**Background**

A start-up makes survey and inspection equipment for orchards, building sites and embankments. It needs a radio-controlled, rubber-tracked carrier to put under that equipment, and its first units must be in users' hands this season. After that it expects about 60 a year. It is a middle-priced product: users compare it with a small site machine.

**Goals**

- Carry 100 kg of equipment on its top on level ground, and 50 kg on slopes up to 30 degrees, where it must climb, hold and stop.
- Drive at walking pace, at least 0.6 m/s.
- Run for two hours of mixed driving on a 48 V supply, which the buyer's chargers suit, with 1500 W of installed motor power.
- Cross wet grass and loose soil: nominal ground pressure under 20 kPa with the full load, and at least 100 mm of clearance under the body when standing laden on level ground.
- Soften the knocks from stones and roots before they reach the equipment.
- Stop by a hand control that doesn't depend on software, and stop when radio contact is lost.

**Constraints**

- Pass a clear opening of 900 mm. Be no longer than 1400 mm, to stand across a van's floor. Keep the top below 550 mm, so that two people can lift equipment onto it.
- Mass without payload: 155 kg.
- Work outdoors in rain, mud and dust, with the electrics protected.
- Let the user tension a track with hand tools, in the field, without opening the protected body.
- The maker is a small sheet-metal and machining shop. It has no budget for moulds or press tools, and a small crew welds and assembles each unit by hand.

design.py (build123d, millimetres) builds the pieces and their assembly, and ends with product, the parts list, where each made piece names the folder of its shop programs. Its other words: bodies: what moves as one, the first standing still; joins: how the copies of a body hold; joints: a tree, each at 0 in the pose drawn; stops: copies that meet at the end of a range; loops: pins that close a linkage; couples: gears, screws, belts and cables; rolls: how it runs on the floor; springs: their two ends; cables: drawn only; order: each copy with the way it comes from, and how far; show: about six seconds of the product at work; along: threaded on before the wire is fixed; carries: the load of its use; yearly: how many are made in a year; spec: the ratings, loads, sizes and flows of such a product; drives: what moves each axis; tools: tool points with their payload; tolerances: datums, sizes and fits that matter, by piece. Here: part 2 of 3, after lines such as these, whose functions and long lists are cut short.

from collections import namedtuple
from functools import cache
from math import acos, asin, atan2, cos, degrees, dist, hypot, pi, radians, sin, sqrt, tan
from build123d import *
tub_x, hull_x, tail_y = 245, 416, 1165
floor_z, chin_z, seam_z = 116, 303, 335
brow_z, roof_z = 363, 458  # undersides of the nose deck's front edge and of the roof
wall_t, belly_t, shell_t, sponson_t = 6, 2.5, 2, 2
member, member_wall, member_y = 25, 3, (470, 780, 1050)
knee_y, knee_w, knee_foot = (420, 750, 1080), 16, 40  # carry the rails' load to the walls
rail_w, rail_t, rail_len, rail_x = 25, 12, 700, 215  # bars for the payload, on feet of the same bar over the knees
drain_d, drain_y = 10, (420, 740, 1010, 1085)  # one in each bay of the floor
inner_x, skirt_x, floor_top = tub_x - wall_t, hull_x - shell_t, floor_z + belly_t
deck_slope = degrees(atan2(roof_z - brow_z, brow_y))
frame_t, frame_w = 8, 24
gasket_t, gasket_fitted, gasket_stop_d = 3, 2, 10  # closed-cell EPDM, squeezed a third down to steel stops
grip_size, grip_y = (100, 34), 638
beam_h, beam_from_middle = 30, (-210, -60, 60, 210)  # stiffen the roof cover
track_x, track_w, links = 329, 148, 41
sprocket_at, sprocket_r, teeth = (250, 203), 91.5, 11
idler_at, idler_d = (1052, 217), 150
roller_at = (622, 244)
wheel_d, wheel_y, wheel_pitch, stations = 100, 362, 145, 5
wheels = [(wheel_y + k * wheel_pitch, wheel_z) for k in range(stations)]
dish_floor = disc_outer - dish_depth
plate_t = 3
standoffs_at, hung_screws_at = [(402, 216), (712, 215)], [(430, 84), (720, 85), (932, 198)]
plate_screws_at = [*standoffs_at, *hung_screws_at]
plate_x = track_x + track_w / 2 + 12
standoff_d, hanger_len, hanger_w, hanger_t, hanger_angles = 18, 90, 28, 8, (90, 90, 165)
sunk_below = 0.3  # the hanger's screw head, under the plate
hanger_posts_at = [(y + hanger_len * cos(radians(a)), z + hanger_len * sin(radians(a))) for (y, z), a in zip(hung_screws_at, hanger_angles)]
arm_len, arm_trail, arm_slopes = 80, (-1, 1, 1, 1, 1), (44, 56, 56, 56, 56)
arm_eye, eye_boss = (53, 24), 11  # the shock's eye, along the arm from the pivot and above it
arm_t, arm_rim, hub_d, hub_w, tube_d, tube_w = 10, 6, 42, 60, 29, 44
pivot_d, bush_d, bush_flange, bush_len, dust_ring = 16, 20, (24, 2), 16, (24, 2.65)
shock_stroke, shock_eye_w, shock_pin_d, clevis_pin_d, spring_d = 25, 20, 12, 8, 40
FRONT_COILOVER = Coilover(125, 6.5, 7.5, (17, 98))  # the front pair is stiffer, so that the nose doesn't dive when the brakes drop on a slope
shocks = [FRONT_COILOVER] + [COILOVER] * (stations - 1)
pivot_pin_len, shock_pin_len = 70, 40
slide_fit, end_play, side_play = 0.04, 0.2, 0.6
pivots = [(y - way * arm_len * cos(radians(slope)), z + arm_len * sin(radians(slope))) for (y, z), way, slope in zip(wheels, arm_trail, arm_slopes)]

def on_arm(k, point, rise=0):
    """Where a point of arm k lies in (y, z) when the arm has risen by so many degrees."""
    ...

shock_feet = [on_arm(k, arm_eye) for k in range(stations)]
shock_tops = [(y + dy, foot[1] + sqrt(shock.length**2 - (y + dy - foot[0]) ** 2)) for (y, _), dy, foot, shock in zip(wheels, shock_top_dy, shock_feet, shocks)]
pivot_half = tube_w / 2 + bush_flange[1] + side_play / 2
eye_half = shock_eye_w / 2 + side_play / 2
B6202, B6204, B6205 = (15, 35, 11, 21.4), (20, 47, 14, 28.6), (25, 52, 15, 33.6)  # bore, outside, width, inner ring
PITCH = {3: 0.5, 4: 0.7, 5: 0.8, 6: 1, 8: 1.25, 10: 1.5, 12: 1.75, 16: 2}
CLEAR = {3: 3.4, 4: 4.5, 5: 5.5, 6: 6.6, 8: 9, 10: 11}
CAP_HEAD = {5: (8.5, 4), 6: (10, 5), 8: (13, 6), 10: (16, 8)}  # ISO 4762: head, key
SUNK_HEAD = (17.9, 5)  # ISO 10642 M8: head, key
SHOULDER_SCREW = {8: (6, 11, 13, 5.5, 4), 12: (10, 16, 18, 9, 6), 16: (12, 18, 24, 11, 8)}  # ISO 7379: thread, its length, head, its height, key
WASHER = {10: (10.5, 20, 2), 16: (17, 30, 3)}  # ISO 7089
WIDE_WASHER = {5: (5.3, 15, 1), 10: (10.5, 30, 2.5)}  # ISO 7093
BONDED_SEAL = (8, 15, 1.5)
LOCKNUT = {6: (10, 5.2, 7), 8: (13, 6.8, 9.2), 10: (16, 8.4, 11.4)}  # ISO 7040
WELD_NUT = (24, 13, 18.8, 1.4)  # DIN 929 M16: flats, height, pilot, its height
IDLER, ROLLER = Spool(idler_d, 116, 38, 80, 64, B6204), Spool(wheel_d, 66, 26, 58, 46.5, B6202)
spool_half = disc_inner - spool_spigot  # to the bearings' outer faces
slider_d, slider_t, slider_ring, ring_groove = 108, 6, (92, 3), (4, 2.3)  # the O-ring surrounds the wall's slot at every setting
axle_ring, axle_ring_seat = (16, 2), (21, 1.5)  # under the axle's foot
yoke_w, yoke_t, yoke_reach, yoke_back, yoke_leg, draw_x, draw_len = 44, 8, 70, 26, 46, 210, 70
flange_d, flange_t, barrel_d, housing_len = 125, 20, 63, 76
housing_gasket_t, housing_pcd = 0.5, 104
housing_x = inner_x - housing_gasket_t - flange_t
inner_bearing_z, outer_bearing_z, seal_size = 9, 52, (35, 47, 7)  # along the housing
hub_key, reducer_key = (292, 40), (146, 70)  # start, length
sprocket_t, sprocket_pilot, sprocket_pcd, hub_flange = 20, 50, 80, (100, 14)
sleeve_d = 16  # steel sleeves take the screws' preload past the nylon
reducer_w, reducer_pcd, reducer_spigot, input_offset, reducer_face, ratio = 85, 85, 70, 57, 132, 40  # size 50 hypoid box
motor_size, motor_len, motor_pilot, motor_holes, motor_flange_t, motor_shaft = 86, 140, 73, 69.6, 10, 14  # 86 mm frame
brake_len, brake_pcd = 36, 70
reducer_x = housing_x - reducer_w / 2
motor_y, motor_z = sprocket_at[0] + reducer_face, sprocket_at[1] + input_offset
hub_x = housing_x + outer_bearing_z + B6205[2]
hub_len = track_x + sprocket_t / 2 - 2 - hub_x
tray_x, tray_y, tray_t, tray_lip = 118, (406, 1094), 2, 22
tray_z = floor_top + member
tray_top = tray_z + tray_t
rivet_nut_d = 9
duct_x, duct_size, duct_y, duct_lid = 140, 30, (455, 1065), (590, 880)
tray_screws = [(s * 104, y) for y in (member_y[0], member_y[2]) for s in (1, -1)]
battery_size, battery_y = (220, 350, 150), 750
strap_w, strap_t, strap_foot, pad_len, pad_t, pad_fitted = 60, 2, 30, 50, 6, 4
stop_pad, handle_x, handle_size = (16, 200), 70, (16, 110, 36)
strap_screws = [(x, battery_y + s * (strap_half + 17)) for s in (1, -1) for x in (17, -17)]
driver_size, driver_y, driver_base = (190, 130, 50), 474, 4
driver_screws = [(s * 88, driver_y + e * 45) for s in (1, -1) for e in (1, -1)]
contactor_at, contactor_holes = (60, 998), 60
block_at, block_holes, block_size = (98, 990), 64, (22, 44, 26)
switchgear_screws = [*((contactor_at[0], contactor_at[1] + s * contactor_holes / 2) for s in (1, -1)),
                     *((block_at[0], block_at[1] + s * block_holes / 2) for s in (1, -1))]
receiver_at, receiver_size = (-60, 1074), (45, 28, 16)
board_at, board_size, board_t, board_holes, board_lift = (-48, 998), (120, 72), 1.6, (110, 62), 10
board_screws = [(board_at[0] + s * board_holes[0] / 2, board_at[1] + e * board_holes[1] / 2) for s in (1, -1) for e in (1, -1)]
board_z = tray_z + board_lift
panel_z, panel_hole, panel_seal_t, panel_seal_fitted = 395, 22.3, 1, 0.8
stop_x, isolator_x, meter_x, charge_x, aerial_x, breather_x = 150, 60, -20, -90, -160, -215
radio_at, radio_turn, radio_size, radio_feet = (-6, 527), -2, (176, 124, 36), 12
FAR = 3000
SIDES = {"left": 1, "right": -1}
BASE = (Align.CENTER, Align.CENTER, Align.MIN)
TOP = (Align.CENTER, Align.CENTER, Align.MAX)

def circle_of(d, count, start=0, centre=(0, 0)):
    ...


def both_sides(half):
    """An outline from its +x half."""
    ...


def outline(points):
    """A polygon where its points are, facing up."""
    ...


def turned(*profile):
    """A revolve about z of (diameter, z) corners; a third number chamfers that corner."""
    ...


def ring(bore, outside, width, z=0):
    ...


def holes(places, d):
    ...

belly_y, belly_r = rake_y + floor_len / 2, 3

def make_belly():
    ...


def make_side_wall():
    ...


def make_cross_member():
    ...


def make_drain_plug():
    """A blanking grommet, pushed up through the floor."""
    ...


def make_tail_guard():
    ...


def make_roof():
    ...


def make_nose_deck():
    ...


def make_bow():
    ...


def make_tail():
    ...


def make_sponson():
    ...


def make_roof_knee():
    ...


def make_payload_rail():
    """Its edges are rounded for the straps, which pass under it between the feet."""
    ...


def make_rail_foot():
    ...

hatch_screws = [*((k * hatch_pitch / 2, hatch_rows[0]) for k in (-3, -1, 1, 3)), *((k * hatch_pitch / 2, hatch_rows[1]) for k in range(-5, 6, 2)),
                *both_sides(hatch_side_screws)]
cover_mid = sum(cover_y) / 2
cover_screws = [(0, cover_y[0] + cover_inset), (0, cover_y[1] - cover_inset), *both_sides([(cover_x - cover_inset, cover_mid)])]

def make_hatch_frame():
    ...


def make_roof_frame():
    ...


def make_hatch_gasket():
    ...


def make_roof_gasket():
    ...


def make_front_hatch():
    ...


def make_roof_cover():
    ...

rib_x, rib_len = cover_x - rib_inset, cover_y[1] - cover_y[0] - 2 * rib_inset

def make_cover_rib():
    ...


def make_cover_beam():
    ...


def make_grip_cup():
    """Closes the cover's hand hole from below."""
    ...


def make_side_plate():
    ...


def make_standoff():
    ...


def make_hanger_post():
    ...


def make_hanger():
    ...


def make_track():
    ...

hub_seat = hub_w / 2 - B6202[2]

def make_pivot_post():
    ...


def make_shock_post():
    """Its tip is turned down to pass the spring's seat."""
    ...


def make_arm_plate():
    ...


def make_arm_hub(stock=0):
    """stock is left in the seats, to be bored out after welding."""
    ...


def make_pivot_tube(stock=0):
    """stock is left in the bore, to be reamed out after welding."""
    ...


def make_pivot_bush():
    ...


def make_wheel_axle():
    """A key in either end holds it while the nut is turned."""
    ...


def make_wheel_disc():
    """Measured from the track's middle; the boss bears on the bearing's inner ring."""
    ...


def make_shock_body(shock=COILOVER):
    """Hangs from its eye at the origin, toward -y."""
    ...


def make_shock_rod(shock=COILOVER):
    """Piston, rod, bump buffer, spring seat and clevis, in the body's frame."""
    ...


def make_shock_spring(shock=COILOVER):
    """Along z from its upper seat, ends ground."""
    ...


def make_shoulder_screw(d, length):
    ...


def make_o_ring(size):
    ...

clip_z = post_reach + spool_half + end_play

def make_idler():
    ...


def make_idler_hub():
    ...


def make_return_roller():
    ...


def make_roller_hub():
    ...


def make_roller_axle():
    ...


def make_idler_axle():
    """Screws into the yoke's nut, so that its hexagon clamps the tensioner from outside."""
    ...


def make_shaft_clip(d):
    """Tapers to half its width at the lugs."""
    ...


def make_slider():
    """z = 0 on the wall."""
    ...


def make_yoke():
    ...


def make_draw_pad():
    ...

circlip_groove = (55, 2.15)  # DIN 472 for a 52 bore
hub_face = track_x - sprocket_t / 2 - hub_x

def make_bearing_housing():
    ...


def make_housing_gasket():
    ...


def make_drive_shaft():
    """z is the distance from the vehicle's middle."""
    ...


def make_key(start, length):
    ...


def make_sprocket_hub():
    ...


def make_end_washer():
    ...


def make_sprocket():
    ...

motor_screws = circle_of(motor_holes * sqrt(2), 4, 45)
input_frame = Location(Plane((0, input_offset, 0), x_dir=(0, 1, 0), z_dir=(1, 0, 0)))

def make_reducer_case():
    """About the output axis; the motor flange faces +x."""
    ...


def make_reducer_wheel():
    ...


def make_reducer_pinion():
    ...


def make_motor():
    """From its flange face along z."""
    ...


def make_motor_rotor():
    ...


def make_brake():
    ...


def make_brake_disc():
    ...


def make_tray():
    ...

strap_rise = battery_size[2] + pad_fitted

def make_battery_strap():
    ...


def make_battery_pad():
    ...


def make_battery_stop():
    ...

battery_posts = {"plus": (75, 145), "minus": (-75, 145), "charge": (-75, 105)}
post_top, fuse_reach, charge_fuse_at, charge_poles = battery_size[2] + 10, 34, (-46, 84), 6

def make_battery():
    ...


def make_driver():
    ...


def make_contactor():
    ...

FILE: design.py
def make_terminal_fuse():
    """Its bar is screwed on the battery's plus post, at the origin."""
    with BuildPart() as part:
        with BuildSketch():
            with Locations((0, -fuse_reach / 2)):
                SlotCenterToCenter(fuse_reach, 22, rotation=90)
            holes([(0, 0)], 8.4)
        extrude(amount=driver_base)
        with Locations((0, -fuse_reach, driver_base)):
            Box(22, 22, 12, align=BASE)
            Cylinder(7, 22, align=BASE)
    return part.part


def make_charge_fuse():
    with BuildPart() as part:
        Box(16, 44, 14, align=BASE)
        fillet(part.edges().filter_by(Axis.Z), 3)
    return part.part


def make_fuse_block():
    with BuildPart() as part:
        with BuildSketch():
            SlotCenterToCenter(block_holes, 16, rotation=90)
            holes([(0, s * block_holes / 2) for s in (1, -1)], CLEAR[5])
        extrude(amount=driver_base)
        Box(*block_size, align=BASE)
    return part.part


def make_cable_duct():
    """Slotted, with its lid on the stretch beside the battery."""
    with BuildPart() as part:
        with Locations((0, sum(duct_y) / 2)):
            Box(duct_size, duct_y[1] - duct_y[0], duct_size, align=BASE)
            with Locations((0, 0, 2)):
                Box(duct_size - 4, FAR, duct_size, align=BASE, mode=Mode.SUBTRACT)
            with Locations((0, 0, 10)), GridLocations(1, 25, 1, 23):
                Box(2 * duct_size, 8, duct_size, align=BASE, mode=Mode.SUBTRACT)
        with Locations((0, sum(duct_lid) / 2, duct_size)):
            Box(duct_size, duct_lid[1] - duct_lid[0], 2, align=BASE)
    return part.part


def make_receiver():
    with BuildPart() as part:
        Box(*receiver_size, align=BASE)
        fillet(part.edges().filter_by(Axis.Z), 2)
    return part.part


def make_control_board():
    with BuildPart() as part:
        with BuildSketch():
            Rectangle(*board_size)
            with GridLocations(*board_holes, 2, 2):
                Circle(1.6, mode=Mode.SUBTRACT)
        extrude(amount=board_t)
    return part.part


# Tail controls for 22 and 12 mm panel holes, with z outward

def make_stop_switch():
    return turned((0, -42), (20, -42), (20, -14), (22, -14), (22, 0), (56, 0), (56, 1.5), (28, 1.5), (28, 10), (0, 10))


def make_stop_button():
    return turned((0, 10), (20, 10), (20, 17), (40, 17), (40, 27, 3), (0, 29))


def make_isolator():
    with BuildPart() as part:
        add(turned((0, -40), (48, -40, 2), (48, -shell_t), (22, -shell_t), (22, 14), (10, 14), (10, 2), (16, 2), (16, -4), (0, -4)))
        with Locations((12, 0, -40), (-12, 0, -40)):
            Cylinder(7, 12, align=TOP)
    return part.part


def make_isolator_key():
    with BuildPart() as part:
        add(turned((0, -4), (10, -4), (10, 14), (16, 14), (16, 22), (0, 22)))
        Cylinder(2, 15, rotation=(0, 90, 0))  # bayonet pin
        with BuildSketch(Plane.XY.offset(20)):
            SlotOverall(20, 7)
        extrude(amount=18)
    return part.part


def make_voltmeter():
    return turned((0, -36), (20, -36), (20, -14), (22, -14), (22, 0), (29, 0), (29, 11, 1.5), (0, 11))


def make_charge_socket():
    return turned((0, -24), (19, -24), (19, -14), (22, -14), (22, 0), (30, 0), (30, 3), (25, 3), (25, 16, 2), (0, 16))


def make_aerial():
    return turned((0, -14), (12, -14), (12, 0), (42, 0), (40, 16, 4), (0, 18))


def make_breather():
    return turned((0, -10), (12, -10), (12, 0), (17, 0), (17, 7, 1.5), (0, 7))



def radio_plan(inset):
    w, h = radio_size[0] / 2 - inset, radio_size[1] / 2 - inset
    with BuildSketch(mode=Mode.PRIVATE) as sketch:
        add(outline(both_sides([(30, -h), (w - 6, -h + 14), (w, h)])))
        fillet(sketch.vertices(), 20 - inset)
    return sketch.sketch


radio_top = radio_feet + radio_size[2]
sticks_at, handle_root = both_sides([(44, 6)]), (44, -26)


def make_transmitter():
    with BuildPart() as part:
        with BuildSketch(Plane.XY.offset(radio_feet)):
            add(radio_plan(0))
        extrude(amount=radio_size[2])
        fillet(part.edges().filter_by(Plane.XY), 5)
        with BuildSketch(Plane.XY.offset(radio_feet + 3)):  # aerial housing
            with Locations((0, -radio_size[1] / 2 + 16)):
                RectangleRounded(64, 44, 8)
        extrude(amount=radio_size[2] + 2)
        fillet(part.edges().group_by(Axis.Z)[-1], 4)
        with Locations(*both_sides([(76, radio_size[1] / 2 - 12)])):
            Cone(4, 9, radio_feet + 1, align=BASE)
        with Locations(*both_sides([handle_root])):
            Cone(5, 8, radio_feet + 1, align=BASE)
        with Locations((0, -radio_size[1] / 2 - 6, radio_top - 8)):
            Box(44, 3, 4, mode=Mode.SUBTRACT)  # lamp window
        with Locations(*both_sides([(62, -radio_size[1] / 2 + 14)])), Locations((0, 0, radio_feet + 20)):
            Cylinder(4, 22, rotation=(90, 0, 0))  # shoulder switches
        with Locations(*((x, y, radio_top) for x, y in sticks_at)):
            Cylinder(27, 2, align=BASE)
            with Locations((0, 0, 2)):
                Cylinder(22, 6, align=TOP, mode=Mode.SUBTRACT)
        with Locations((0, 46, radio_top)):
            Box(50, 18, 1, align=TOP, mode=Mode.SUBTRACT)  # display
    return part.part


def make_stick():
    return turned((0, -4), (30, -4), (18, 1), (4, 2), (4, 4), (7, 4), (8, 17, 1), (0, 17))


def make_radio_handle():
    (x, root), reach = handle_root, -radio_size[1] / 2 - 20
    with BuildPart() as part:
        with BuildLine() as wire:
            FilletPolyline((x, root - 7.4, radio_feet - 3), (x, reach, 2.5), (-x, reach, 2.5), (-x, root - 7.4, radio_feet - 3), radius=6)
        with BuildSketch(Plane(wire.line @ 0, z_dir=wire.line % 0)):
            Circle(2)
        sweep()
    return part.part


# Standard parts

def hexagon(flats, z, height, mode=Mode.ADD):
    corners = circle_of(flats / cos(pi / 6), 6)
    add(Solid.extrude(Pos(0, 0, z) * outline(corners), (0, 0, height)), mode=mode)


def socket(flats, top, depth):
    hexagon(flats, top - depth, depth, Mode.SUBTRACT)


@cache
def make_cap_screw(d, length):
    head, key = CAP_HEAD[d]
    with BuildPart() as part:
        add(turned((0, -length), (d, -length, 0.6), (d, 0), (head, 0), (head, d, d / 10), (0, d)))
        socket(key, d, 0.55 * d)
    return part.part


def make_button_screw():
    with BuildPart() as part:
        add(turned((0, -10), (6, -10, 0.6), (6, 0), (10.5, 0), (10.5, 0.5), (9.5, 1.3), (7.6, 2.5), (4.8, 3.3), (0, 3.3)))
        socket(4, 3.3, 2.1)
    return part.part


def make_sunk_screw():
    head, key = SUNK_HEAD
    with BuildPart() as part:
        add(turned((0, -20), (8, -20, 0.6), (8, (8 - head) / 2), (head, 0), (0, 0)))
        socket(key, 0, 3)
    return part.part


def make_pan_screw():
    return turned((0, -6), (3, -6, 0.35), (3, 0), (5.6, 0), (5.6, 2.4, 1.2), (0, 2.4))


def make_draw_bolt():
    with BuildPart() as part:
        add(turned((0, -draw_len), (8, -draw_len, 0.6), (8, 0), (0, 0)))
        hexagon(13, 0, 5.3)
    return part.part


def make_nut(d, flats, height, collar=0):
    with BuildPart() as part:
        hexagon(flats, 0, height)
        if collar:
            Cylinder(0.47 * flats, collar, align=BASE)
        Hole(d / 2)
    return part.part


@cache
def make_locknut(d):
    return make_nut(d, *LOCKNUT[d])


def make_weld_nut():
    flats, height, pilot, depth = WELD_NUT
    with BuildPart() as part:
        hexagon(flats, 0, height)
        Cylinder(pilot / 2, depth, align=TOP)
        Hole(8)
    return part.part


@cache
def make_washer(d):
    return ring(*WASHER[d])


@cache
def make_wide_washer(d):
    return ring(*WIDE_WASHER[d])


@cache
def make_inner_ring(size):
    return ring(size[0], size[3], size[2])


@cache
def make_outer_ring(size):
    return turned((size[3] + 0.2, 0), (size[1], 0, 0.3), (size[1], size[2], 0.3), (size[3] + 0.2, size[2]))


def make_circlip():
    with BuildPart() as part:
        add(ring(46, circlip_groove[0], 2))
        Box(40, 12, 6, align=(Align.MIN, Align.CENTER, Align.CENTER), mode=Mode.SUBTRACT)
    return part.part


def make_lip_seal():
    shaft, outside, width = seal_size
    return turned((shaft, 1), (shaft + 3, 0), (outside, 0, 0.5), (outside, width), (shaft + 3, width), (shaft, 3))


def make_rivet_nut():
    """M6 with a reduced head, as set in the cross member's wall."""
    d, under = rivet_nut_d, -member_wall
    return turned((7, 0), (d + 1, 0), (d, -0.5), (d, under), (d + 3, under), (d + 3, under - 2), (d, under - 2), (d, -13), (6, -13), (6, -5), (7, -5))


def make_clinch_nut():
    return turned((5, -0.9), (6.4, -0.9), (6.4, 0), (8.7, 0), (8.7, 2), (5, 2))


# Places

def outboard(side, x, at):
    """At (y, z) and x from the middle, with the piece's z pointing away from the middle and its x to the tail."""
    return Location(Plane((side * x, *at), x_dir=(0, 1, 0), z_dir=(side, 0, 0)))


def inboard(side, x, at):
    return outboard(-side, -x, at)


def upright(side, x, thickness, at=(0, 0)):
    """For a plate drawn in (y, z) whose inner face is x from the middle."""
    return outboard(1, x if side > 0 else -x - thickness, at)


def about_track(side, at, way=1, offset=0):
    """From the track's middle plane, with the piece's z along +x or -x."""
    return outboard(way, way * side * track_x + offset, at)


def arm_place(side, k):
    """At the pivot, with x toward the hub; the leading arm is the same weldment turned over."""
    return about_track(side, pivots[k], arm_trail[k]) * Rot(0, 0, -arm_slopes[k] if arm_trail[k] > 0 else 180 - arm_slopes[k])


def hanger_place(side, k):
    return outboard(side, plate_x - hanger_t, hung_screws_at[k]) * Rot(0, 0, side * hanger_angles[k])


def athwart(side, y):
    """For a plate drawn in (x, z), as thick as the belly and centred on y."""
    return Location(Plane((0, y + side * belly_t / 2, 0), x_dir=(side, 0, 0), z_dir=(0, -side, 0)))


def shock_place(side, k):
    top, foot = shock_tops[k], shock_feet[k]
    return about_track(side, top) * Rot(0, 0, degrees(asin((foot[0] - top[0]) / shocks[k].length)))


def spring_place(side, k):
    return shock_place(side, k) * Pos(0, -shocks[k].seats[0], 0) * Rot(90, 0, 0)


def motor_place(side):
    return Location(Plane((side * reducer_x, motor_y, motor_z), x_dir=(0, 0, 1), z_dir=(0, 1, 0)))


def on_tail(x, z=panel_z):
    return Location(Plane((x, tail_y, z), x_dir=(1, 0, 0), z_dir=(0, 1, 0)))


def on_seal(x, way=1):
    """A tail control stands off the sheet by its squeezed sealing washer, outside or inside."""
    return on_tail(x) * Pos(0, 0, way * panel_seal_fitted)


sides = list(SIDES.values())
each_station = [(side, k) for side in sides for k in range(stations)]
front_stations, other_stations = ([(side, k) for side, k in each_station if (k == 0) == front] for front in (True, False))
each_end = [(side, k, way) for side, k in each_station for way in (side, -side)]  # the outer end first
each_way = [(side, way) for side in sides for way in (side, -side)]
on_deck = Pos(0, 0, brow_z) * Rot(deck_slope, 0, 0)
on_roof = Pos(0, 0, roof_z)
frame_top = shell_t + frame_t
lid_z = frame_top + gasket_fitted
lid_top = lid_z + shell_t
on_battery = Pos(0, battery_y, tray_top)
on_radio = Pos(*radio_at, roof_z + lid_top) * Rot(0, 0, radio_turn)
flip = Rot(180, 0, 0)

if __name__ == "__main__":
    side_wall, cross_member, sponson, side_plate, track = make_side_wall(), make_cross_member(), make_sponson(), make_side_plate(), make_track()
    standoff, hanger_post, hanger, pivot_post, shock_post = make_standoff(), make_hanger_post(), make_hanger(), make_pivot_post(), make_shock_post()
    arm_plate, arm_hub, pivot_tube, pivot_bush = make_arm_plate(), make_arm_hub(), make_pivot_tube(), make_pivot_bush()
    wheel_axle, wheel_disc, dust_seal, sunk_screw = make_wheel_axle(), make_wheel_disc(), make_o_ring(dust_ring), make_sunk_screw()
    shock_body, shock_rod, shock_spring = make_shock_body(), make_shock_rod(), make_shock_spring()
    front_body, front_rod, front_spring = make_shock_body(FRONT_COILOVER), make_shock_rod(FRONT_COILOVER), make_shock_spring(FRONT_COILOVER)
    idler, idler_hub, idler_axle, slider, slider_seal = make_idler(), make_idler_hub(), make_idler_axle(), make_slider(), make_o_ring(slider_ring)
    yoke, weld_nut, draw_bolt, draw_seal, axle_seal = make_yoke(), make_weld_nut(), make_draw_bolt(), ring(*BONDED_SEAL), make_o_ring(axle_ring)
    roller, roller_hub, roller_axle = make_return_roller(), make_roller_hub(), make_roller_axle()
    housing, housing_gasket, drive_shaft, circlip, lip_seal = make_bearing_housing(), make_housing_gasket(), make_drive_shaft(), make_circlip(), make_lip_seal()
    sprocket, sprocket_hub, end_washer, short_key, long_key = make_sprocket(), make_sprocket_hub(), make_end_washer(), make_key(*hub_key), make_key(*reducer_key)
    reducer_case, reducer_wheel, reducer_pinion = make_reducer_case(), make_reducer_wheel(), make_reducer_pinion()
    motor, rotor, brake, brake_disc = make_motor(), make_motor_rotor(), make_brake(), make_brake_disc()
    button_screw, pan_screw, clinch_nut, board_standoff, stick = make_button_screw(), make_pan_screw(), make_clinch_nut(), ring(3, 4.2, board_lift), make_stick()
    panel_nut, small_panel_nut = make_nut(22, 27, 4), make_nut(12, 18, 6)
    cover_rib, gasket_stop, draw_pad = make_cover_rib(), ring(6.4, gasket_stop_d, gasket_fitted), make_draw_pad()
    roof_knee, cover_beam, drain_plug, sleeve = make_roof_knee(), make_cover_beam(), make_drain_plug(), ring(10.5, sleeve_d, sprocket_t)
    rivet_nut, duct, battery_pad, battery_stop = make_rivet_nut(), make_cable_duct(), make_battery_pad(), make_battery_stop()
    panel_seal, small_panel_seal = ring(22, 29, panel_seal_t), ring(12, 17, panel_seal_t)
    payload_rail, rail_foot = make_payload_rail(), make_rail_foot()
    drive_bearings, disc_screw_seat = (inner_bearing_z, outer_bearing_z), dish_floor + WIDE_WASHER[5][2]

    assembly = Compound(children=[
        Pos(0, belly_y, floor_z) * Rot(0, 0, 90) * make_belly(),  # Belly-1
        *[upright(s, inner_x, wall_t) * side_wall for s in sides],  # Side wall
        *[Pos(0, y, floor_top + member / 2) * cross_member for y in member_y],  # Cross member
        *[on_tail(s * draw_x, idler_at[1]) * Pos(0, 0, -belly_t - wall_t) * draw_pad for s in sides],  # Draw pad
        *[Pos(0, 0, seam_z + sponson_t * (s < 0)) * Rot(0, 90 - 90 * s, 0) * sponson for s in sides],  # Sponson floor
        Location(Plane((0, 0, 0), x_dir=(-1, 0, 0), z_dir=(0, 1, 0))) * make_bow(),  # Bow-1
        Location(Plane((0, tail_y, 0), x_dir=(1, 0, 0), z_dir=(0, -1, 0))) * make_tail(),  # Tail-1
        Pos(0, tail_y, seam_z - wall_t) * make_tail_guard(),  # Tail guard-1
        *[athwart(s, y) * roof_knee for s in sides for y in knee_y],  # Roof knee
        *[Pos(0, y, floor_z) * drain_plug for y in drain_y],  # Drain plug
        on_roof * make_roof(),  # Roof-1
        on_deck * make_nose_deck(),  # Nose deck-1
        on_deck * Pos(0, 0, shell_t) * make_hatch_frame(),  # Hatch frame-1
        on_roof * Pos(0, 0, shell_t) * make_roof_frame(),  # Roof frame-1
        *[on_roof * Pos(s * rail_x, y, shell_t) * rail_foot for s in sides for y in knee_y],  # Rail foot
        *[on_roof * Pos(s * rail_x, knee_y[1], shell_t + rail_t) * payload_rail for s in sides],  # Payload rail
        on_deck * Pos(0, 0, frame_top) * make_hatch_gasket(),  # Hatch gasket-1
        on_roof * Pos(0, 0, frame_top) * make_roof_gasket(),  # Roof gasket-1
        on_deck * Pos(0, 0, lid_z) * make_front_hatch(),  # Front hatch-1
        on_roof * Pos(0, 0, lid_z) * make_roof_cover(),  # Roof cover-1
        *[Location(Plane((s * rib_x, cover_mid - s * rib_len / 2, roof_z + lid_z), x_dir=(0, s, 0), z_dir=(-s, 0, 0))) * cover_rib for s in sides],  # Cover rib
        *[on_roof * Pos(0, 0, lid_z) * athwart(1, cover_mid + dy) * cover_beam for dy in beam_from_middle],  # Cover beam
        on_roof * Pos(0, grip_y, lid_z) * make_grip_cup(),  # Grip cup-1
        *[on * Pos(*at, frame_top) * gasket_stop for on, screws in ((on_deck, hatch_screws), (on_roof, cover_screws)) for at in screws],  # Gasket stop
        *[on_deck * Pos(*at, lid_top) * button_screw for at in hatch_screws],  # Hatch screw, thread lock
        *[on_roof * Pos(*at, lid_top) * button_screw for at in cover_screws],  # Cover screw, thread lock

        *[upright(s, plate_x, plate_t) * side_plate for s in sides],  # Side plate
        *[outboard(s, tub_x, at) * standoff for s in sides for at in standoffs_at],  # Standoff
        *[outboard(s, tub_x, at) * hanger_post for s in sides for at in hanger_posts_at],  # Hanger post
        *[hanger_place(s, k) * hanger for s in sides for k in range(len(hanger_angles))],  # Hanger
        *[outboard(s, plate_x - sunk_below, at) * sunk_screw for s in sides for at in hanger_posts_at],  # Hanger screw, thread lock
        *[outboard(s, plate_x + plate_t, at) * make_washer(10) for s in sides for at in plate_screws_at],  # Plate washer
        *[outboard(s, plate_x + plate_t + WASHER[10][2], at) * make_cap_screw(10, 12) for s in sides for at in plate_screws_at],  # Plate screw, thread lock
        *[about_track(s, (0, 0)) * track for s in sides],  # Track

        *[outboard(s, tub_x, pivots[k]) * pivot_post for s, k in each_station],  # Pivot post
        *[outboard(s, track_x + pivot_half, pivots[k]) * make_washer(16) for s, k in each_station],  # Pivot washer
        *[outboard(s, track_x + pivot_half + WASHER[16][2], pivots[k]) * make_shoulder_screw(pivot_d, pivot_pin_len) for s, k in each_station],  # Pivot pin, thread lock
        *[outboard(s, tub_x, shock_tops[k]) * shock_post for s, k in each_station],  # Shock post
        *[outboard(s, track_x + eye_half, shock_tops[k]) * make_shoulder_screw(shock_pin_d, shock_pin_len) for s, k in each_station],  # Shock pin, thread lock
        *[arm_place(s, k) * Pos(0, 0, -arm_t / 2) * arm_plate for s, k in each_station],  # Swing arm
        *[arm_place(s, k) * Pos(arm_len, 0, 0) * arm_hub for s, k in each_station],  # Arm hub
        *[arm_place(s, k) * pivot_tube for s, k in each_station],  # Pivot tube
        *[about_track(s, pivots[k], way, (tube_w / 2 + pivot_half) / 2) * dust_seal for s, k, way in each_end],  # Pivot O-ring
        *[about_track(s, pivots[k], way, tube_w / 2) * pivot_bush for s, k, way in each_end],  # Pivot bush
        *[about_track(s, wheels[k], way, hub_seat) * make_outer_ring(B6202) for s, k, way in each_end],  # Wheel bearing outer
        *[about_track(s, wheels[k], way, hub_seat) * make_inner_ring(B6202) for s, k, way in each_end],  # Wheel bearing inner
        *[about_track(s, wheels[k]) * wheel_axle for s, k in each_station],  # Wheel axle
        *[about_track(s, wheels[k], way) * wheel_disc for s, k, way in each_end],  # Road wheel
        *[about_track(s, wheels[k], way, dish_floor) * make_wide_washer(10) for s, k, way in each_end],  # Wheel washer
        *[about_track(s, wheels[k], way, dish_floor + WIDE_WASHER[10][2]) * make_locknut(10) for s, k, way in each_end],  # Wheel nut
        *[shock_place(s, k) * front_body for s, k in front_stations],  # Front shock body
        *[shock_place(s, k) * front_rod for s, k in front_stations],  # Front shock rod
        *[spring_place(s, k) * front_spring for s, k in front_stations],  # Front shock spring
        *[shock_place(s, k) * shock_body for s, k in other_stations],  # Shock body
        *[shock_place(s, k) * shock_rod for s, k in other_stations],  # Shock rod
        *[spring_place(s, k) * shock_spring for s, k in other_stations],  # Shock spring
        *[about_track(s, shock_feet[k], 1, shock_eye_w / 2) * make_shoulder_screw(clevis_pin_d, shock_eye_w) for s, k in each_station],  # Clevis screw
        *[about_track(s, shock_feet[k], -1, shock_eye_w / 2) * make_locknut(6) for s, k in each_station],  # Clevis nut

        *[outboard(s, tub_x, roller_at) * roller_axle for s in sides],  # Roller axle
        *[about_track(s, roller_at) * roller_hub for s in sides],  # Roller hub
        *[about_track(s, roller_at, way) * roller for s, way in each_way],  # Return roller
        *[about_track(s, roller_at, way, spool_half - B6202[2]) * make_outer_ring(B6202) for s, way in each_way],  # Roller bearing outer
        *[about_track(s, roller_at, way, spool_half - B6202[2]) * make_inner_ring(B6202) for s, way in each_way],  # Roller bearing inner
        *[outboard(s, tub_x + clip_z, roller_at) * make_shaft_clip(B6202[0]) for s in sides],  # Roller circlip
        *[about_track(s, at, way, dish_floor) * make_wide_washer(5) for s, way in each_way for at in circle_of(ROLLER.pcd, 4, 0, roller_at)],  # Roller washer
        *[about_track(s, at, way, disc_screw_seat) * make_cap_screw(5, 35) for s, way in each_way for at in circle_of(ROLLER.pcd, 4, 0, roller_at)],  # Roller screw, thread lock

        *[outboard(s, tub_x, idler_at) * idler_axle for s in sides],  # Idler axle
        *[about_track(s, idler_at) * idler_hub for s in sides],  # Idler hub
        *[about_track(s, idler_at, way) * idler for s, way in each_way],  # Idler
        *[about_track(s, idler_at, way, spool_half - B6204[2]) * make_outer_ring(B6204) for s, way in each_way],  # Idler bearing outer
        *[about_track(s, idler_at, way, spool_half - B6204[2]) * make_inner_ring(B6204) for s, way in each_way],  # Idler bearing inner
        *[outboard(s, tub_x + clip_z, idler_at) * make_shaft_clip(B6204[0]) for s in sides],  # Idler circlip

        *[about_track(s, at, way, dish_floor) * make_wide_washer(5) for s, way in each_way for at in circle_of(IDLER.pcd, 4, 0, idler_at)],  # Idler washer
        *[about_track(s, at, way, disc_screw_seat) * make_cap_screw(5, 35) for s, way in each_way for at in circle_of(IDLER.pcd, 4, 0, idler_at)],  # Idler screw, thread lock
        *[outboard(s, tub_x, idler_at) * slider for s in sides],  # Slider
        *[outboard(s, tub_x + ring_groove[1] / 2, idler_at) * slider_seal for s in sides],  # Slider O-ring
        *[outboard(s, tub_x + slider_t - axle_ring_seat[1] / 2, idler_at) * axle_seal for s in sides],  # Axle O-ring
        *[inboard(s, inner_x, idler_at) * yoke for s in sides],  # Tension yoke
        *[inboard(s, inner_x - yoke_t, idler_at) * weld_nut for s in sides],  # Clamp nut
        *[on_tail(s * draw_x, idler_at[1]) * draw_seal for s in sides],  # Draw seal
        *[on_tail(s * draw_x, idler_at[1]) * Pos(0, 0, BONDED_SEAL[2]) * draw_bolt for s in sides],  # Draw bolt
        *[on_tail(s * draw_x, idler_at[1]) * Pos(0, 0, -belly_t - wall_t - end_play) * flip * make_locknut(8) for s in sides],  # Draw nut

        *[outboard(s, housing_x, sprocket_at) * housing for s in sides],  # Bearing housing
        *[outboard(s, housing_x + flange_t, sprocket_at) * housing_gasket for s in sides],  # Housing gasket
        *[outboard(s, tub_x, at) * make_cap_screw(10, 25) for s in sides for at in circle_of(housing_pcd, 4, centre=sprocket_at)],  # Housing screw, thread lock
        *[outboard(s, housing_x + z, sprocket_at) * make_outer_ring(B6205) for s in sides for z in drive_bearings],  # Drive bearing outer
        *[outboard(s, housing_x + z, sprocket_at) * make_inner_ring(B6205) for s in sides for z in drive_bearings],  # Drive bearing inner
        *[outboard(s, housing_x + inner_bearing_z - 2, sprocket_at) * circlip for s in sides],  # Circlip
        *[outboard(s, housing_x + housing_len - seal_size[2], sprocket_at) * lip_seal for s in sides],  # Lip seal
        *[outboard(s, 0, sprocket_at) * drive_shaft for s in sides],  # Drive shaft
        *[outboard(s, 0, sprocket_at) * short_key for s in sides],  # Hub key
        *[outboard(s, 0, sprocket_at) * long_key for s in sides],  # Reducer key
        *[outboard(s, hub_x, sprocket_at) * sprocket_hub for s in sides],  # Sprocket hub
        *[outboard(s, hub_x + hub_len, sprocket_at) * end_washer for s in sides],  # End washer
        *[outboard(s, hub_x + hub_len + wall_t, sprocket_at) * make_cap_screw(10, 25) for s in sides],  # End screw, thread lock
        *[outboard(s, hub_x + hub_face, sprocket_at) * sprocket for s in sides],  # Sprocket
        *[outboard(s, hub_x + hub_face, at) * sleeve for s in sides for at in circle_of(sprocket_pcd, 4, 45, sprocket_at)],  # Sprocket sleeve
        *[outboard(s, track_x + sprocket_t / 2, at) * make_wide_washer(10) for s in sides for at in circle_of(sprocket_pcd, 4, 45, sprocket_at)],  # Sprocket washer
        *[outboard(s, track_x + sprocket_t / 2 + WIDE_WASHER[10][2], at) * make_cap_screw(10, 35) for s in sides for at in circle_of(sprocket_pcd, 4, 45, sprocket_at)],  # Sprocket screw, thread lock
        *[outboard(1, s * reducer_x, sprocket_at) * reducer_case for s in sides],  # Reducer case
        *[outboard(1, s * reducer_x, sprocket_at) * reducer_wheel for s in sides],  # Reducer wheel
        *[outboard(1, s * reducer_x, sprocket_at) * input_frame * reducer_pinion for s in sides],  # Reducer pinion
        *[outboard(s, tub_x, at) * make_cap_screw(8, 40) for s in sides for at in circle_of(reducer_pcd, 4, 45, sprocket_at)],  # Reducer screw, thread lock
        *[motor_place(s) * motor for s in sides],  # Motor
        *[motor_place(s) * rotor for s in sides],  # Motor rotor
        *[motor_place(s) * Pos(*at, motor_flange_t) * make_cap_screw(6, 20) for s in sides for at in motor_screws],  # Motor screw, thread lock
        *[motor_place(s) * Pos(0, 0, motor_len) * brake for s in sides],  # Brake
        *[motor_place(s) * Pos(0, 0, motor_len) * brake_disc for s in sides],  # Brake disc
        *[motor_place(s) * Pos(*at, motor_len + brake_len) * make_cap_screw(5, 45) for s in sides for at in circle_of(brake_pcd, 3, 60)],  # Brake screw, thread lock

        *[Pos(*at, tray_z) * rivet_nut for at in tray_screws],  # Rivet nut
        *[Pos(s * duct_x, 0, tray_z) * duct for s in sides],  # Cable duct
        Pos(0, 0, tray_z) * make_tray(),  # Tray-1
        *[Pos(*at, tray_top) * make_cap_screw(6, 16) for at in tray_screws],  # Tray screw, thread lock
        *[Pos(*at, tray_z) * flip * clinch_nut for at in (*driver_screws, *switchgear_screws, *strap_screws)],  # Clinch nut
        *[inboard(s, tray_x - tray_t, (battery_y, tray_top + tray_t + stop_pad[0] / 2 + 1)) * Rot(0, 0, 90) * battery_stop for s in sides],  # Battery stop
        on_battery * make_battery(),  # Battery-1
        on_battery * Pos(*battery_posts["plus"], post_top) * make_terminal_fuse(),  # Main fuse-1
        on_battery * Pos(*battery_posts["plus"], post_top + driver_base) * make_cap_screw(8, 16),  # Terminal screw-1
        on_battery * Pos(*charge_fuse_at, battery_size[2]) * make_charge_fuse(),  # Charge fuse-1
        *[Pos(0, battery_y + s * ((battery_size[1] - pad_len) / 2 - 5), tray_top + strap_rise - pad_t) * battery_pad for s in sides],  # Battery pad
        Pos(0, battery_y, tray_top + strap_rise) * Rot(0, 0, 90) * make_battery_strap(),  # Battery strap-1
        *[Pos(*at, tray_top + strap_t) * make_cap_screw(5, 10) for at in strap_screws],  # Strap screw, thread lock
        Pos(0, driver_y, tray_top) * make_driver(),  # Motor driver-1
        Pos(*contactor_at, tray_top) * make_contactor(),  # Contactor-1
        Pos(*block_at, tray_top) * make_fuse_block(),  # Control fuses-1
        *[Pos(*at, tray_top + driver_base) * make_cap_screw(5, 10) for at in (*driver_screws, *switchgear_screws)],  # Unit screw, thread lock
        Pos(*receiver_at, tray_top) * make_receiver(),  # Receiver-1
        *[Pos(*at, tray_z) * board_standoff for at in board_screws],  # Board standoff
        Pos(*board_at, board_z) * make_control_board(),  # Control board-1
        *[Pos(*at, board_z + board_t) * pan_screw for at in board_screws],  # Board screw, thread lock
        *[on_tail(x) * panel_seal for x in (stop_x, meter_x, charge_x)],  # Panel seal
        on_tail(isolator_x) * Pos(0, 0, -shell_t) * flip * panel_seal,  # Panel seal-4
        *[on_tail(x) * small_panel_seal for x in (aerial_x, breather_x)],  # Small panel seal
        on_seal(stop_x) * make_stop_switch(),  # Emergency stop switch-1
        on_seal(stop_x) * make_stop_button(),  # Emergency stop button-1
        on_seal(isolator_x, -1) * make_isolator(),  # Isolator-1
        on_seal(isolator_x, -1) * make_isolator_key(),  # Isolator key-1
        on_seal(meter_x) * make_voltmeter(),  # Voltmeter-1
        on_seal(charge_x) * make_charge_socket(),  # Charge socket-1
        on_seal(aerial_x) * make_aerial(),  # Aerial-1
        on_seal(breather_x) * make_breather(),  # Breather-1
        *[on_tail(x) * Pos(0, 0, -shell_t) * flip * panel_nut for x in (stop_x, meter_x, charge_x)],  # Panel nut
        on_tail(isolator_x) * panel_nut,  # Panel nut-4
        *[on_tail(x) * Pos(0, 0, -shell_t) * flip * small_panel_nut for x in (aerial_x, breather_x)],  # Small panel nut

        on_radio * make_transmitter(),  # Transmitter-1
        *[on_radio * Pos(*at, radio_top) * stick for at in sticks_at],  # Transmitter stick
        on_radio * make_radio_handle(),  # Transmitter handle-1
    ])


# The product

OLIVE, ZINC, BLACK_ZINC, ANODISED, NYLON = "#7b8963 paint", "zinc steel", "blackened zinc", "black anodised", "#46464c plastic"
STEEL, STRONG_STEEL = "mild steel S235", "structural steel S355"
X, Y, Z = [1, 0, 0], [0, 1, 0], [0, 0, 1]


def made(folder, material, finish, **more):
    return {"folder": folder, "material": material, "finish": finish, **more}


def unit(name, material, finish, grams, **more):
    return {"bought": name, "material": material, "finish": finish, "grams": grams, **more}


def thread(d, start, end, male=False, pitch=None):
    return {"male": male, "d": d, "pitch": pitch or PITCH[d], "from": list(start), "to": list(end)}


def panel_thread(d, start, end, male=True):
    return [thread(d, (0, 0, start), (0, 0, end), male, 1.5)]


def shoulder_screw(d, length, grams):
    size, reach = SHOULDER_SCREW[d][:2]
    return unit(f"ISO 7379 shoulder screw {d} x {length}, M{size}, 12.9, zinc flake", "steel", ZINC, grams,
                threads=[thread(size, (0, 0, -length), (0, 0, -length - reach), True)])


def of(piece, k=0, count=1):
    """The names of the k-th set of count copies."""
    return [f"{piece}-{k * count + n + 1}" for n in range(count)]


def put(copies, way=None, travel=60):
    return {"put": copies, "from": list(way), "travel": travel} if way else {"put": copies}


def through_roof(copies, *moves):
    """Goes in by the roof opening."""
    return {"put": copies, "path": [*map(list, moves), [0, 0, 400]]}


def along(way):
    return [way, 0, 0]


SHOCK = "coil-over shock absorber 110 mm, 25 mm stroke, bushed eyes, CrSi spring 50 N/mm preloaded to 250 N"
FRONT_SHOCK = "coil-over shock absorber 125 mm, 25 mm stroke, bushed eyes, CrSi spring 75 N/mm preloaded to 525 N"
REDUCER = "helical hypoid gearbox KM050 40:1, 130 N m, 92% efficient, 25 mm hollow output"
MOTOR = "brushless motor 48 V 750 W 3000 rpm 2.4 N m, 86 frame, with Hall sensor encoder and winding thermistor"
BRAKE = "spring-applied brake 2 N m, 48 V 20 W, with latching hand release"
STOP = "emergency stop switch 22 mm, latching, normally closed, 60 V 3 A"
ISOLATOR = "battery isolator switch 60 V 100 A with key"
RADIO = "2.4 GHz radio transmitter, 8 channels"

pieces = {
    "Belly": made("belly", STEEL, OLIVE),
    "Side wall": made("side_wall", STRONG_STEEL, OLIVE),
    "Cross member": made("cross_member", STEEL, OLIVE),
    "Sponson floor": made("sponson", STEEL, OLIVE),
    "Bow": made("bow", STEEL, OLIVE),
    "Tail": made("tail", STEEL, OLIVE),
    "Roof": made("roof", STEEL, OLIVE),
    "Nose deck": made("nose_deck", STEEL, OLIVE),
    "Hatch frame": made("hatch_frame", STEEL, OLIVE),
    "Roof frame": made("roof_frame", STEEL, OLIVE),
    "Hatch gasket": made("hatch_gasket", "foam", "black foam"),
    "Roof gasket": made("roof_gasket", "foam", "black foam"),
    "Front hatch": made("front_hatch", STEEL, OLIVE),
    "Roof cover": made("roof_cover", STEEL, OLIVE),
    "Cover rib": made("cover_rib", STEEL, OLIVE),
    "Cover beam": made("cover_beam", STEEL, OLIVE),
    "Roof knee": made("roof_knee", STEEL, OLIVE),
    "Rail foot": made("rail_foot", STRONG_STEEL, OLIVE),
    "Payload rail": made("payload_rail", STRONG_STEEL, OLIVE),
    "Tail guard": made("tail_guard", STRONG_STEEL, OLIVE),
    "Draw pad": made("draw_pad", STEEL, OLIVE),
    "Side plate": made("side_plate", STRONG_STEEL, OLIVE),
    "Standoff": made("standoff", STRONG_STEEL, OLIVE),
    "Hanger post": made("hanger_post", STRONG_STEEL, OLIVE),
    "Hanger": made("hanger", STEEL, BLACK_ZINC),
    "Pivot post": made("pivot_post", STRONG_STEEL, OLIVE),
    "Shock post": made("shock_post", STRONG_STEEL, OLIVE),
    "Swing arm": made("arm_plate", STRONG_STEEL, OLIVE),
    "Arm hub": made("arm_hub", STEEL, OLIVE),
    "Pivot tube": made("pivot_tube", STEEL, OLIVE),
    "Wheel axle": made("wheel_axle", "steel C45", ZINC),
    "Road wheel": made("wheel_disc", "PA6", NYLON),
    "Roller axle": made("roller_axle", STRONG_STEEL, OLIVE),
    "Return roller": made("return_roller", "PA6", NYLON),
    "Roller hub": made("roller_hub", "aluminium 6061-T6", ANODISED),
    "Idler axle": made("idler_axle", "alloy steel 42CrMo4", ZINC),  # bar bought quenched and tempered, 28 to 32 HRC
    "Idler": made("idler", "PA6", NYLON),
    "Idler hub": made("idler_hub", "aluminium 6061-T6", ANODISED),
    "Slider": made("slider", STEEL, ZINC),
    "Tension yoke": made("yoke", STEEL, ZINC, threads=[thread(8, (yoke_reach, 0, inner_x - draw_x), (yoke_reach - yoke_t, 0, inner_x - draw_x))]),
    "Bearing housing": made("bearing_housing", "aluminium 6061-T6", ANODISED),
    "Drive shaft": made("drive_shaft", "steel C45", "blackened steel"),
    "Sprocket hub": made("sprocket_hub", "steel C45", BLACK_ZINC),
    "End washer": made("end_washer", STEEL, BLACK_ZINC),
    "Housing gasket": made("housing_gasket", "card", "dark grey card"),  # NBR-bound gasket fibre
    "Sprocket": made("sprocket", "PA6", "black plastic"),
    "Tray": made("tray", "aluminium 5052-H32", "aluminium"),
    "Battery strap": made("battery_strap", STEEL, ZINC),
    "Battery pad": made("battery_pad", "foam", "black foam"),
    "Battery stop": made("battery_stop", "rubber EPDM", "black rubber"),
    "Control board": made("control_board", "FR4", "green plastic"),

    "Track": unit("rubber track 148 x 54 x 41, steel cord", "rubber", "#26262a rubber", 7500),
    "Shock body": unit(SHOCK, "aluminium", "chrome", 80),
    "Shock rod": unit(SHOCK, "steel", "chrome", 80),
    "Shock spring": unit(SHOCK, "spring steel", "black paint", 110),
    "Front shock body": unit(FRONT_SHOCK, "aluminium", "chrome", 100),
    "Front shock rod": unit(FRONT_SHOCK, "steel", "chrome", 80),
    "Front shock spring": unit(FRONT_SHOCK, "spring steel", "black paint", 200),
    "Pivot bush": unit("flanged sintered bronze bush 16 x 20 x 16", "sintered bronze", "bronze", 16),
    "Pivot pin, thread lock": shoulder_screw(pivot_d, pivot_pin_len, 160),
    "Shock pin, thread lock": shoulder_screw(shock_pin_d, shock_pin_len, 60),
    "Clevis screw": shoulder_screw(clevis_pin_d, shock_eye_w, 15),
    **{f"{name} bearing {half}": unit(f"sealed ball bearing {size}-2RS", "steel", "steel", grams[half == "inner"])
       for name, size, grams in (("Wheel", 6202, (30, 15)), ("Roller", 6202, (30, 15)), ("Idler", 6204, (72, 35)), ("Drive", 6205, (85, 43))) for half in ("outer", "inner")},
    "Roller circlip": unit("DIN 471 circlip 15 x 1, zinc flake", "spring steel", ZINC, 0.7, flexible=True),
    "Idler circlip": unit("DIN 471 circlip 20 x 1.2, zinc flake", "spring steel", ZINC, 1.3, flexible=True),
    **{name: unit("ISO 7093 washer M10, 300 HV", "steel", BLACK_ZINC, 12) for name in ("Wheel washer", "Sprocket washer")},
    **{name: unit("ISO 7093 washer M5", "steel", ZINC, 1.2) for name in ("Roller washer", "Idler washer")},
    "Sprocket sleeve": unit("steel spacer 10.5 x 16 x 20", "steel", ZINC, 18),
    "Clamp nut": unit("DIN 929 weld nut M16", STEEL, ZINC, 29, threads=[thread(16, (0, 0, -WELD_NUT[3]), (0, 0, WELD_NUT[1]))]),
    "Draw seal": unit("self-centring bonded sealing washer M8, steel with an NBR lip", "steel", ZINC, 1.2),
    "Drain plug": unit("blanking grommet for a 10 mm hole", "rubber EPDM", "black rubber", 1.5),
    "Circlip": unit("DIN 472 circlip 52 x 2", "spring steel", "blackened steel", 9, flexible=True),
    "Lip seal": unit("rotary lip seal 35 x 47 x 7", "rubber NBR", "black rubber", 9),
    "Hub key": unit("DIN 6885 key 8 x 7 x 40", "steel", "steel", 17),
    "Reducer key": unit("DIN 6885 key 8 x 7 x 70", "steel", "steel", 30),
    "Reducer case": unit(REDUCER, "aluminium", "#3566a8 paint", 2400, threads=[
        *(thread(8, (x, y, s * reducer_w / 2), (x, y, s * (reducer_w / 2 - 15))) for x, y in circle_of(reducer_pcd, 4, 45) for s in (1, -1)),
        *(thread(6, (reducer_face, input_offset + y, z), (reducer_face - 12, input_offset + y, z)) for y, z in motor_screws)]),
    "Reducer wheel": unit(REDUCER, "steel", "steel", 1200),
    "Reducer pinion": unit(REDUCER, "steel", "steel", 600),
    "Motor": unit(MOTOR, "aluminium", "black paint", 2400, threads=[thread(5, (x, y, motor_len), (x, y, motor_len - 12)) for x, y in circle_of(brake_pcd, 3, 60)]),
    "Motor rotor": unit(MOTOR, "steel", "steel", 1000),
    "Brake": unit(BRAKE, "steel", ZINC, 800),
    "Brake disc": unit(BRAKE, "steel", "steel", 100),
    "Battery": unit("lithium battery 48 V 30 Ah with protection board, thermistor and handles", "ABS", "#2a5db0 plastic", 12000,
                    threads=[thread(8, (*battery_posts["plus"], post_top), (*battery_posts["plus"], post_top - 14))]),
    "Motor driver": unit("dual brushless motor driver 48 V 2 x 50 A, RS-485", "aluminium", ANODISED, 1200),
    "Contactor": unit("DC contactor 100 A, coil 48 V 4 W", "PBT-GF30", "black plastic", 200),
    "Main fuse": unit("battery terminal fuse 60 A 58 V on its tinned copper bar", "copper", "tin", 60),
    "Charge fuse": unit("blade fuse 7.5 A 58 V in a sealed in-line holder, self-adhesive", "PBT-GF30", "black plastic", 15),
    "Control fuses": unit("fuse block with two blade fuses 3 A 58 V", "PBT-GF30", "black plastic", 35),
    "Cable duct": unit("slotted wiring duct 30 x 30 with lid, self-adhesive", "PVC", "grey plastic", 110),
    "Rivet nut": unit("blind rivet nut M6, reduced head", "steel", ZINC, 4, set=True, threads=[thread(6, (0, 0, -5), (0, 0, -13))]),
    "Gasket stop": unit("steel spacer 6.4 x 10 x 2", "steel", ZINC, 0.7),
    "Pivot O-ring": {"bought": "ORING 24x2.65", "material": "rubber NBR"},
    "Slider O-ring": {"bought": "ORING 92x3", "material": "rubber NBR"},
    "Axle O-ring": {"bought": "ORING 16x2", "material": "rubber NBR"},
    "Receiver": unit("2.4 GHz radio receiver 5 V, with aerial socket", "ABS", "black plastic", 12),
    "Emergency stop switch": unit(STOP, "PA6", "yellow plastic", 35, threads=panel_thread(22, 0, -14)),
    "Emergency stop button": unit(STOP, "PA6", "red plastic", 15),
    "Isolator": unit(ISOLATOR, "PA6-GF30", "black plastic", 130, threads=panel_thread(22, -shell_t, 14)),
    "Isolator key": unit(ISOLATOR, "PA6", "red plastic", 8),
    "Voltmeter": unit("panel voltmeter 22 mm, 6 to 100 V", "PC", "black plastic", 20, threads=panel_thread(22, 0, -14)),
    "Charge socket": unit("charge socket 22 mm with cap, 60 V 10 A", "brass", "nickel", 40, threads=panel_thread(22, 0, -14)),
    "Aerial": unit("2.4 GHz puck antenna, M12 stud", "ASA", "black plastic", 35, threads=panel_thread(12, 0, -14)),
    "Breather": unit("breather vent M12 x 1.5", "PA6", "black plastic", 3, threads=panel_thread(12, 0, -10)),
    "Panel nut": unit("panel nut M22 x 1.5", "brass", "nickel", 8, threads=panel_thread(22, 0, 4, False)),
    "Small panel nut": {"bought": "ISO4035 M12x1.5"},
    "Panel seal": unit("sealing washer 22 x 29 x 1", "rubber EPDM", "black rubber", 0.3),
    "Small panel seal": unit("sealing washer 12 x 17 x 1", "rubber EPDM", "black rubber", 0.1),
    "Grip cup": unit("recessed pull cup 100 x 50", "ASA", "black plastic", 30),
    "Transmitter": unit(RADIO, "ABS", "white plastic", 380),
    "Transmitter stick": unit(RADIO, "aluminium", "aluminium", 6),
    "Transmitter handle": unit(RADIO, "steel", "chrome", 20),
    "Sprocket screw, thread lock": {"bought": "ISO4762 M10x35", "finish": BLACK_ZINC},
    **{name: {"bought": size, "finish": ZINC} for size, names in {
        "ISO7380 M6x10": ["Hatch screw, thread lock", "Cover screw, thread lock"],
        "ISO4762 M10x12": ["Plate screw, thread lock"], "ISO10642 M8x20": ["Hanger screw, thread lock"],
        "ISO4762 M10x25": ["Housing screw, thread lock", "End screw, thread lock"],
        "ISO4762 M8x40": ["Reducer screw, thread lock"], "ISO4762 M8x16": ["Terminal screw"],
        "ISO4762 M6x20": ["Motor screw, thread lock"], "ISO4762 M6x16": ["Tray screw, thread lock"], "ISO4762 M5x45": ["Brake screw, thread lock"],
        "ISO4762 M5x35": ["Roller screw, thread lock", "Idler screw, thread lock"],
        "ISO4762 M5x10": ["Strap screw, thread lock", "Unit screw, thread lock"], "ISO7045 M3x6": ["Board screw, thread lock"],
        "ISO4017 M8x70": ["Draw bolt"], "CLINCH M5": ["Clinch nut"], "STANDOFF M3x10": ["Board standoff"],
        "ISO7089 M10": ["Plate washer"], "ISO7089 M16": ["Pivot washer"],
        "ISO7040 M6": ["Clevis nut"], "ISO7040 M8": ["Draw nut"], "ISO7040 M10": ["Wheel nut"],
    }.items() for name in names},
}


def shock_squeeze(k, angle):
    """How far shock k is pressed when its arm has risen by angle."""
    return shocks[k].length - dist(on_arm(k, arm_eye, angle), shock_tops[k])


# Each arm rises until its shock meets the buffer.
arm_travel = [max(a / 10 for a in range(300) if shock_squeeze(k, a / 10) <= shock_stroke) for k in range(stations)]

bodies = {"hull": ["Belly-1"]}
joints, loops, couples, springs, stops, drives = [], [], [], [], [], []
# The hull is MIG welded, with the outside seams ground flush. The hatch frames are stitched outside and seal welded round the openings.
# The posts stand square in a jig, with 5 mm fillets outside, and their spigots are seal welded inside.
# The shell's outer edges are broken by hand as its seams are dressed, before coating. Screws through the walls are bedded in sealant.
# The arms have 3 mm fillets; the glue on bearings is retaining compound.
joins = [
    *(["Belly-1", other, "weld"] for other in (*of("Side wall", 0, 2), *of("Cross member", 0, 3), "Bow-1", "Tail-1")),
    *([wall, member_copy, "weld"] for wall in of("Side wall", 0, 2) for member_copy in of("Cross member", 0, 3)),
    *([f"Sponson floor-{n}", other, "weld"] for n in (1, 2) for other in (f"Side wall-{n}", "Bow-1", "Tail-1", "Roof-1")),
    *(["Roof-1", other, "weld"] for other in ("Bow-1", "Tail-1", "Nose deck-1", "Roof frame-1")),
    ["Nose deck-1", "Bow-1", "weld"], ["Nose deck-1", "Hatch frame-1", "weld"],
    *([f"Draw pad-{n}", other, "weld"] for n in (1, 2) for other in (f"Side wall-{n}", "Belly-1")),
    *([rib, "Roof cover-1", "weld"] for rib in of("Cover rib", 0, 2)), ["Cover rib-1", "Cover rib-2", "weld"],
    *([beam, other, "weld"] for beam in of("Cover beam", 0, 4) for other in ("Roof cover-1", *of("Cover rib", 0, 2))),
    *([knee, other, "weld"] for n in (0, 1) for knee in of("Roof knee", n, 3) for other in (f"Side wall-{n + 1}", "Roof-1")),
    *([foot, other, "weld"] for n in (0, 1) for foot in of("Rail foot", n, 3) for other in ("Roof-1", f"Payload rail-{n + 1}")),
    *(["Tail guard-1", other, "weld"] for other in ("Belly-1", *of("Side wall", 0, 2))),
    *([drain, "Belly-1", "snap"] for drain in of("Drain plug", 0, 4)),
    ["Hatch gasket-1", "Hatch frame-1", "glue"], ["Roof gasket-1", "Roof frame-1", "glue"], ["Grip cup-1", "Roof cover-1", "glue"],
    # These stick on with their own adhesive tape.
    *([pad, "Battery strap-1", "glue"] for pad in of("Battery pad", 0, 2)), ["Receiver-1", "Tray-1", "glue"],
    *([pad, "Tray-1", "glue"] for pad in of("Battery stop", 0, 2)), ["Charge fuse-1", "Battery-1", "glue"],
    *([duct_copy, member_copy, "glue"] for duct_copy in of("Cable duct", 0, 2) for member_copy in of("Cross member", 0, 3)),
    *([nut, f"Cross member-{m}", "crimp"] for k, m in enumerate((1, 3)) for nut in of("Rivet nut", k, 2)),
    *([nut, "Tray-1", "press"] for nut in (*of("Clinch nut", 0, 12), *of("Board standoff", 0, 4))),
    ["Transmitter-1", "Roof cover-1", "rests"],
]
order = []
for n, (side, s) in enumerate(SIDES.items()):
    wall = f"Side wall-{n + 1}"
    posts = [*of("Pivot post", n, 5), *of("Shock post", n, 5), *of("Standoff", n, 2), *of("Hanger post", n, 3), *of("Roller axle", n)]
    joins += [[copy, wall, "weld"] for copy in posts]
    order.append({"group": f"{side} wall", "steps": [put([wall]), put(posts, along(s)), put(of("Roof knee", n, 3), along(-s))]})
order += [
    put(["Belly-1"]), put(of("Cross member", 0, 3), Z, 250), put(["@left wall"], along(1), 100), put(["@right wall"], along(-1), 100),
    put(of("Draw pad", 0, 2), [0, -1, 0]), put(of("Sponson floor", 0, 2), Z, 150),
    put(["Bow-1"], Z), put(["Tail-1"], Z), put(["Roof-1"], Z, 150), put(["Nose deck-1"], Z, 120),
    put(["Hatch frame-1", "Roof frame-1"], Z), put(["Tail guard-1"], Y),
    put(of("Rail foot", 0, 6), Z), put(of("Payload rail", 0, 2), Z),
]
running_gear = [put(of("Drain plug", 0, 4), [0, 0, -1]), put(of("Rivet nut", 0, 4), Z, 340), put(of("Cable duct", 0, 2), Z, 340)]
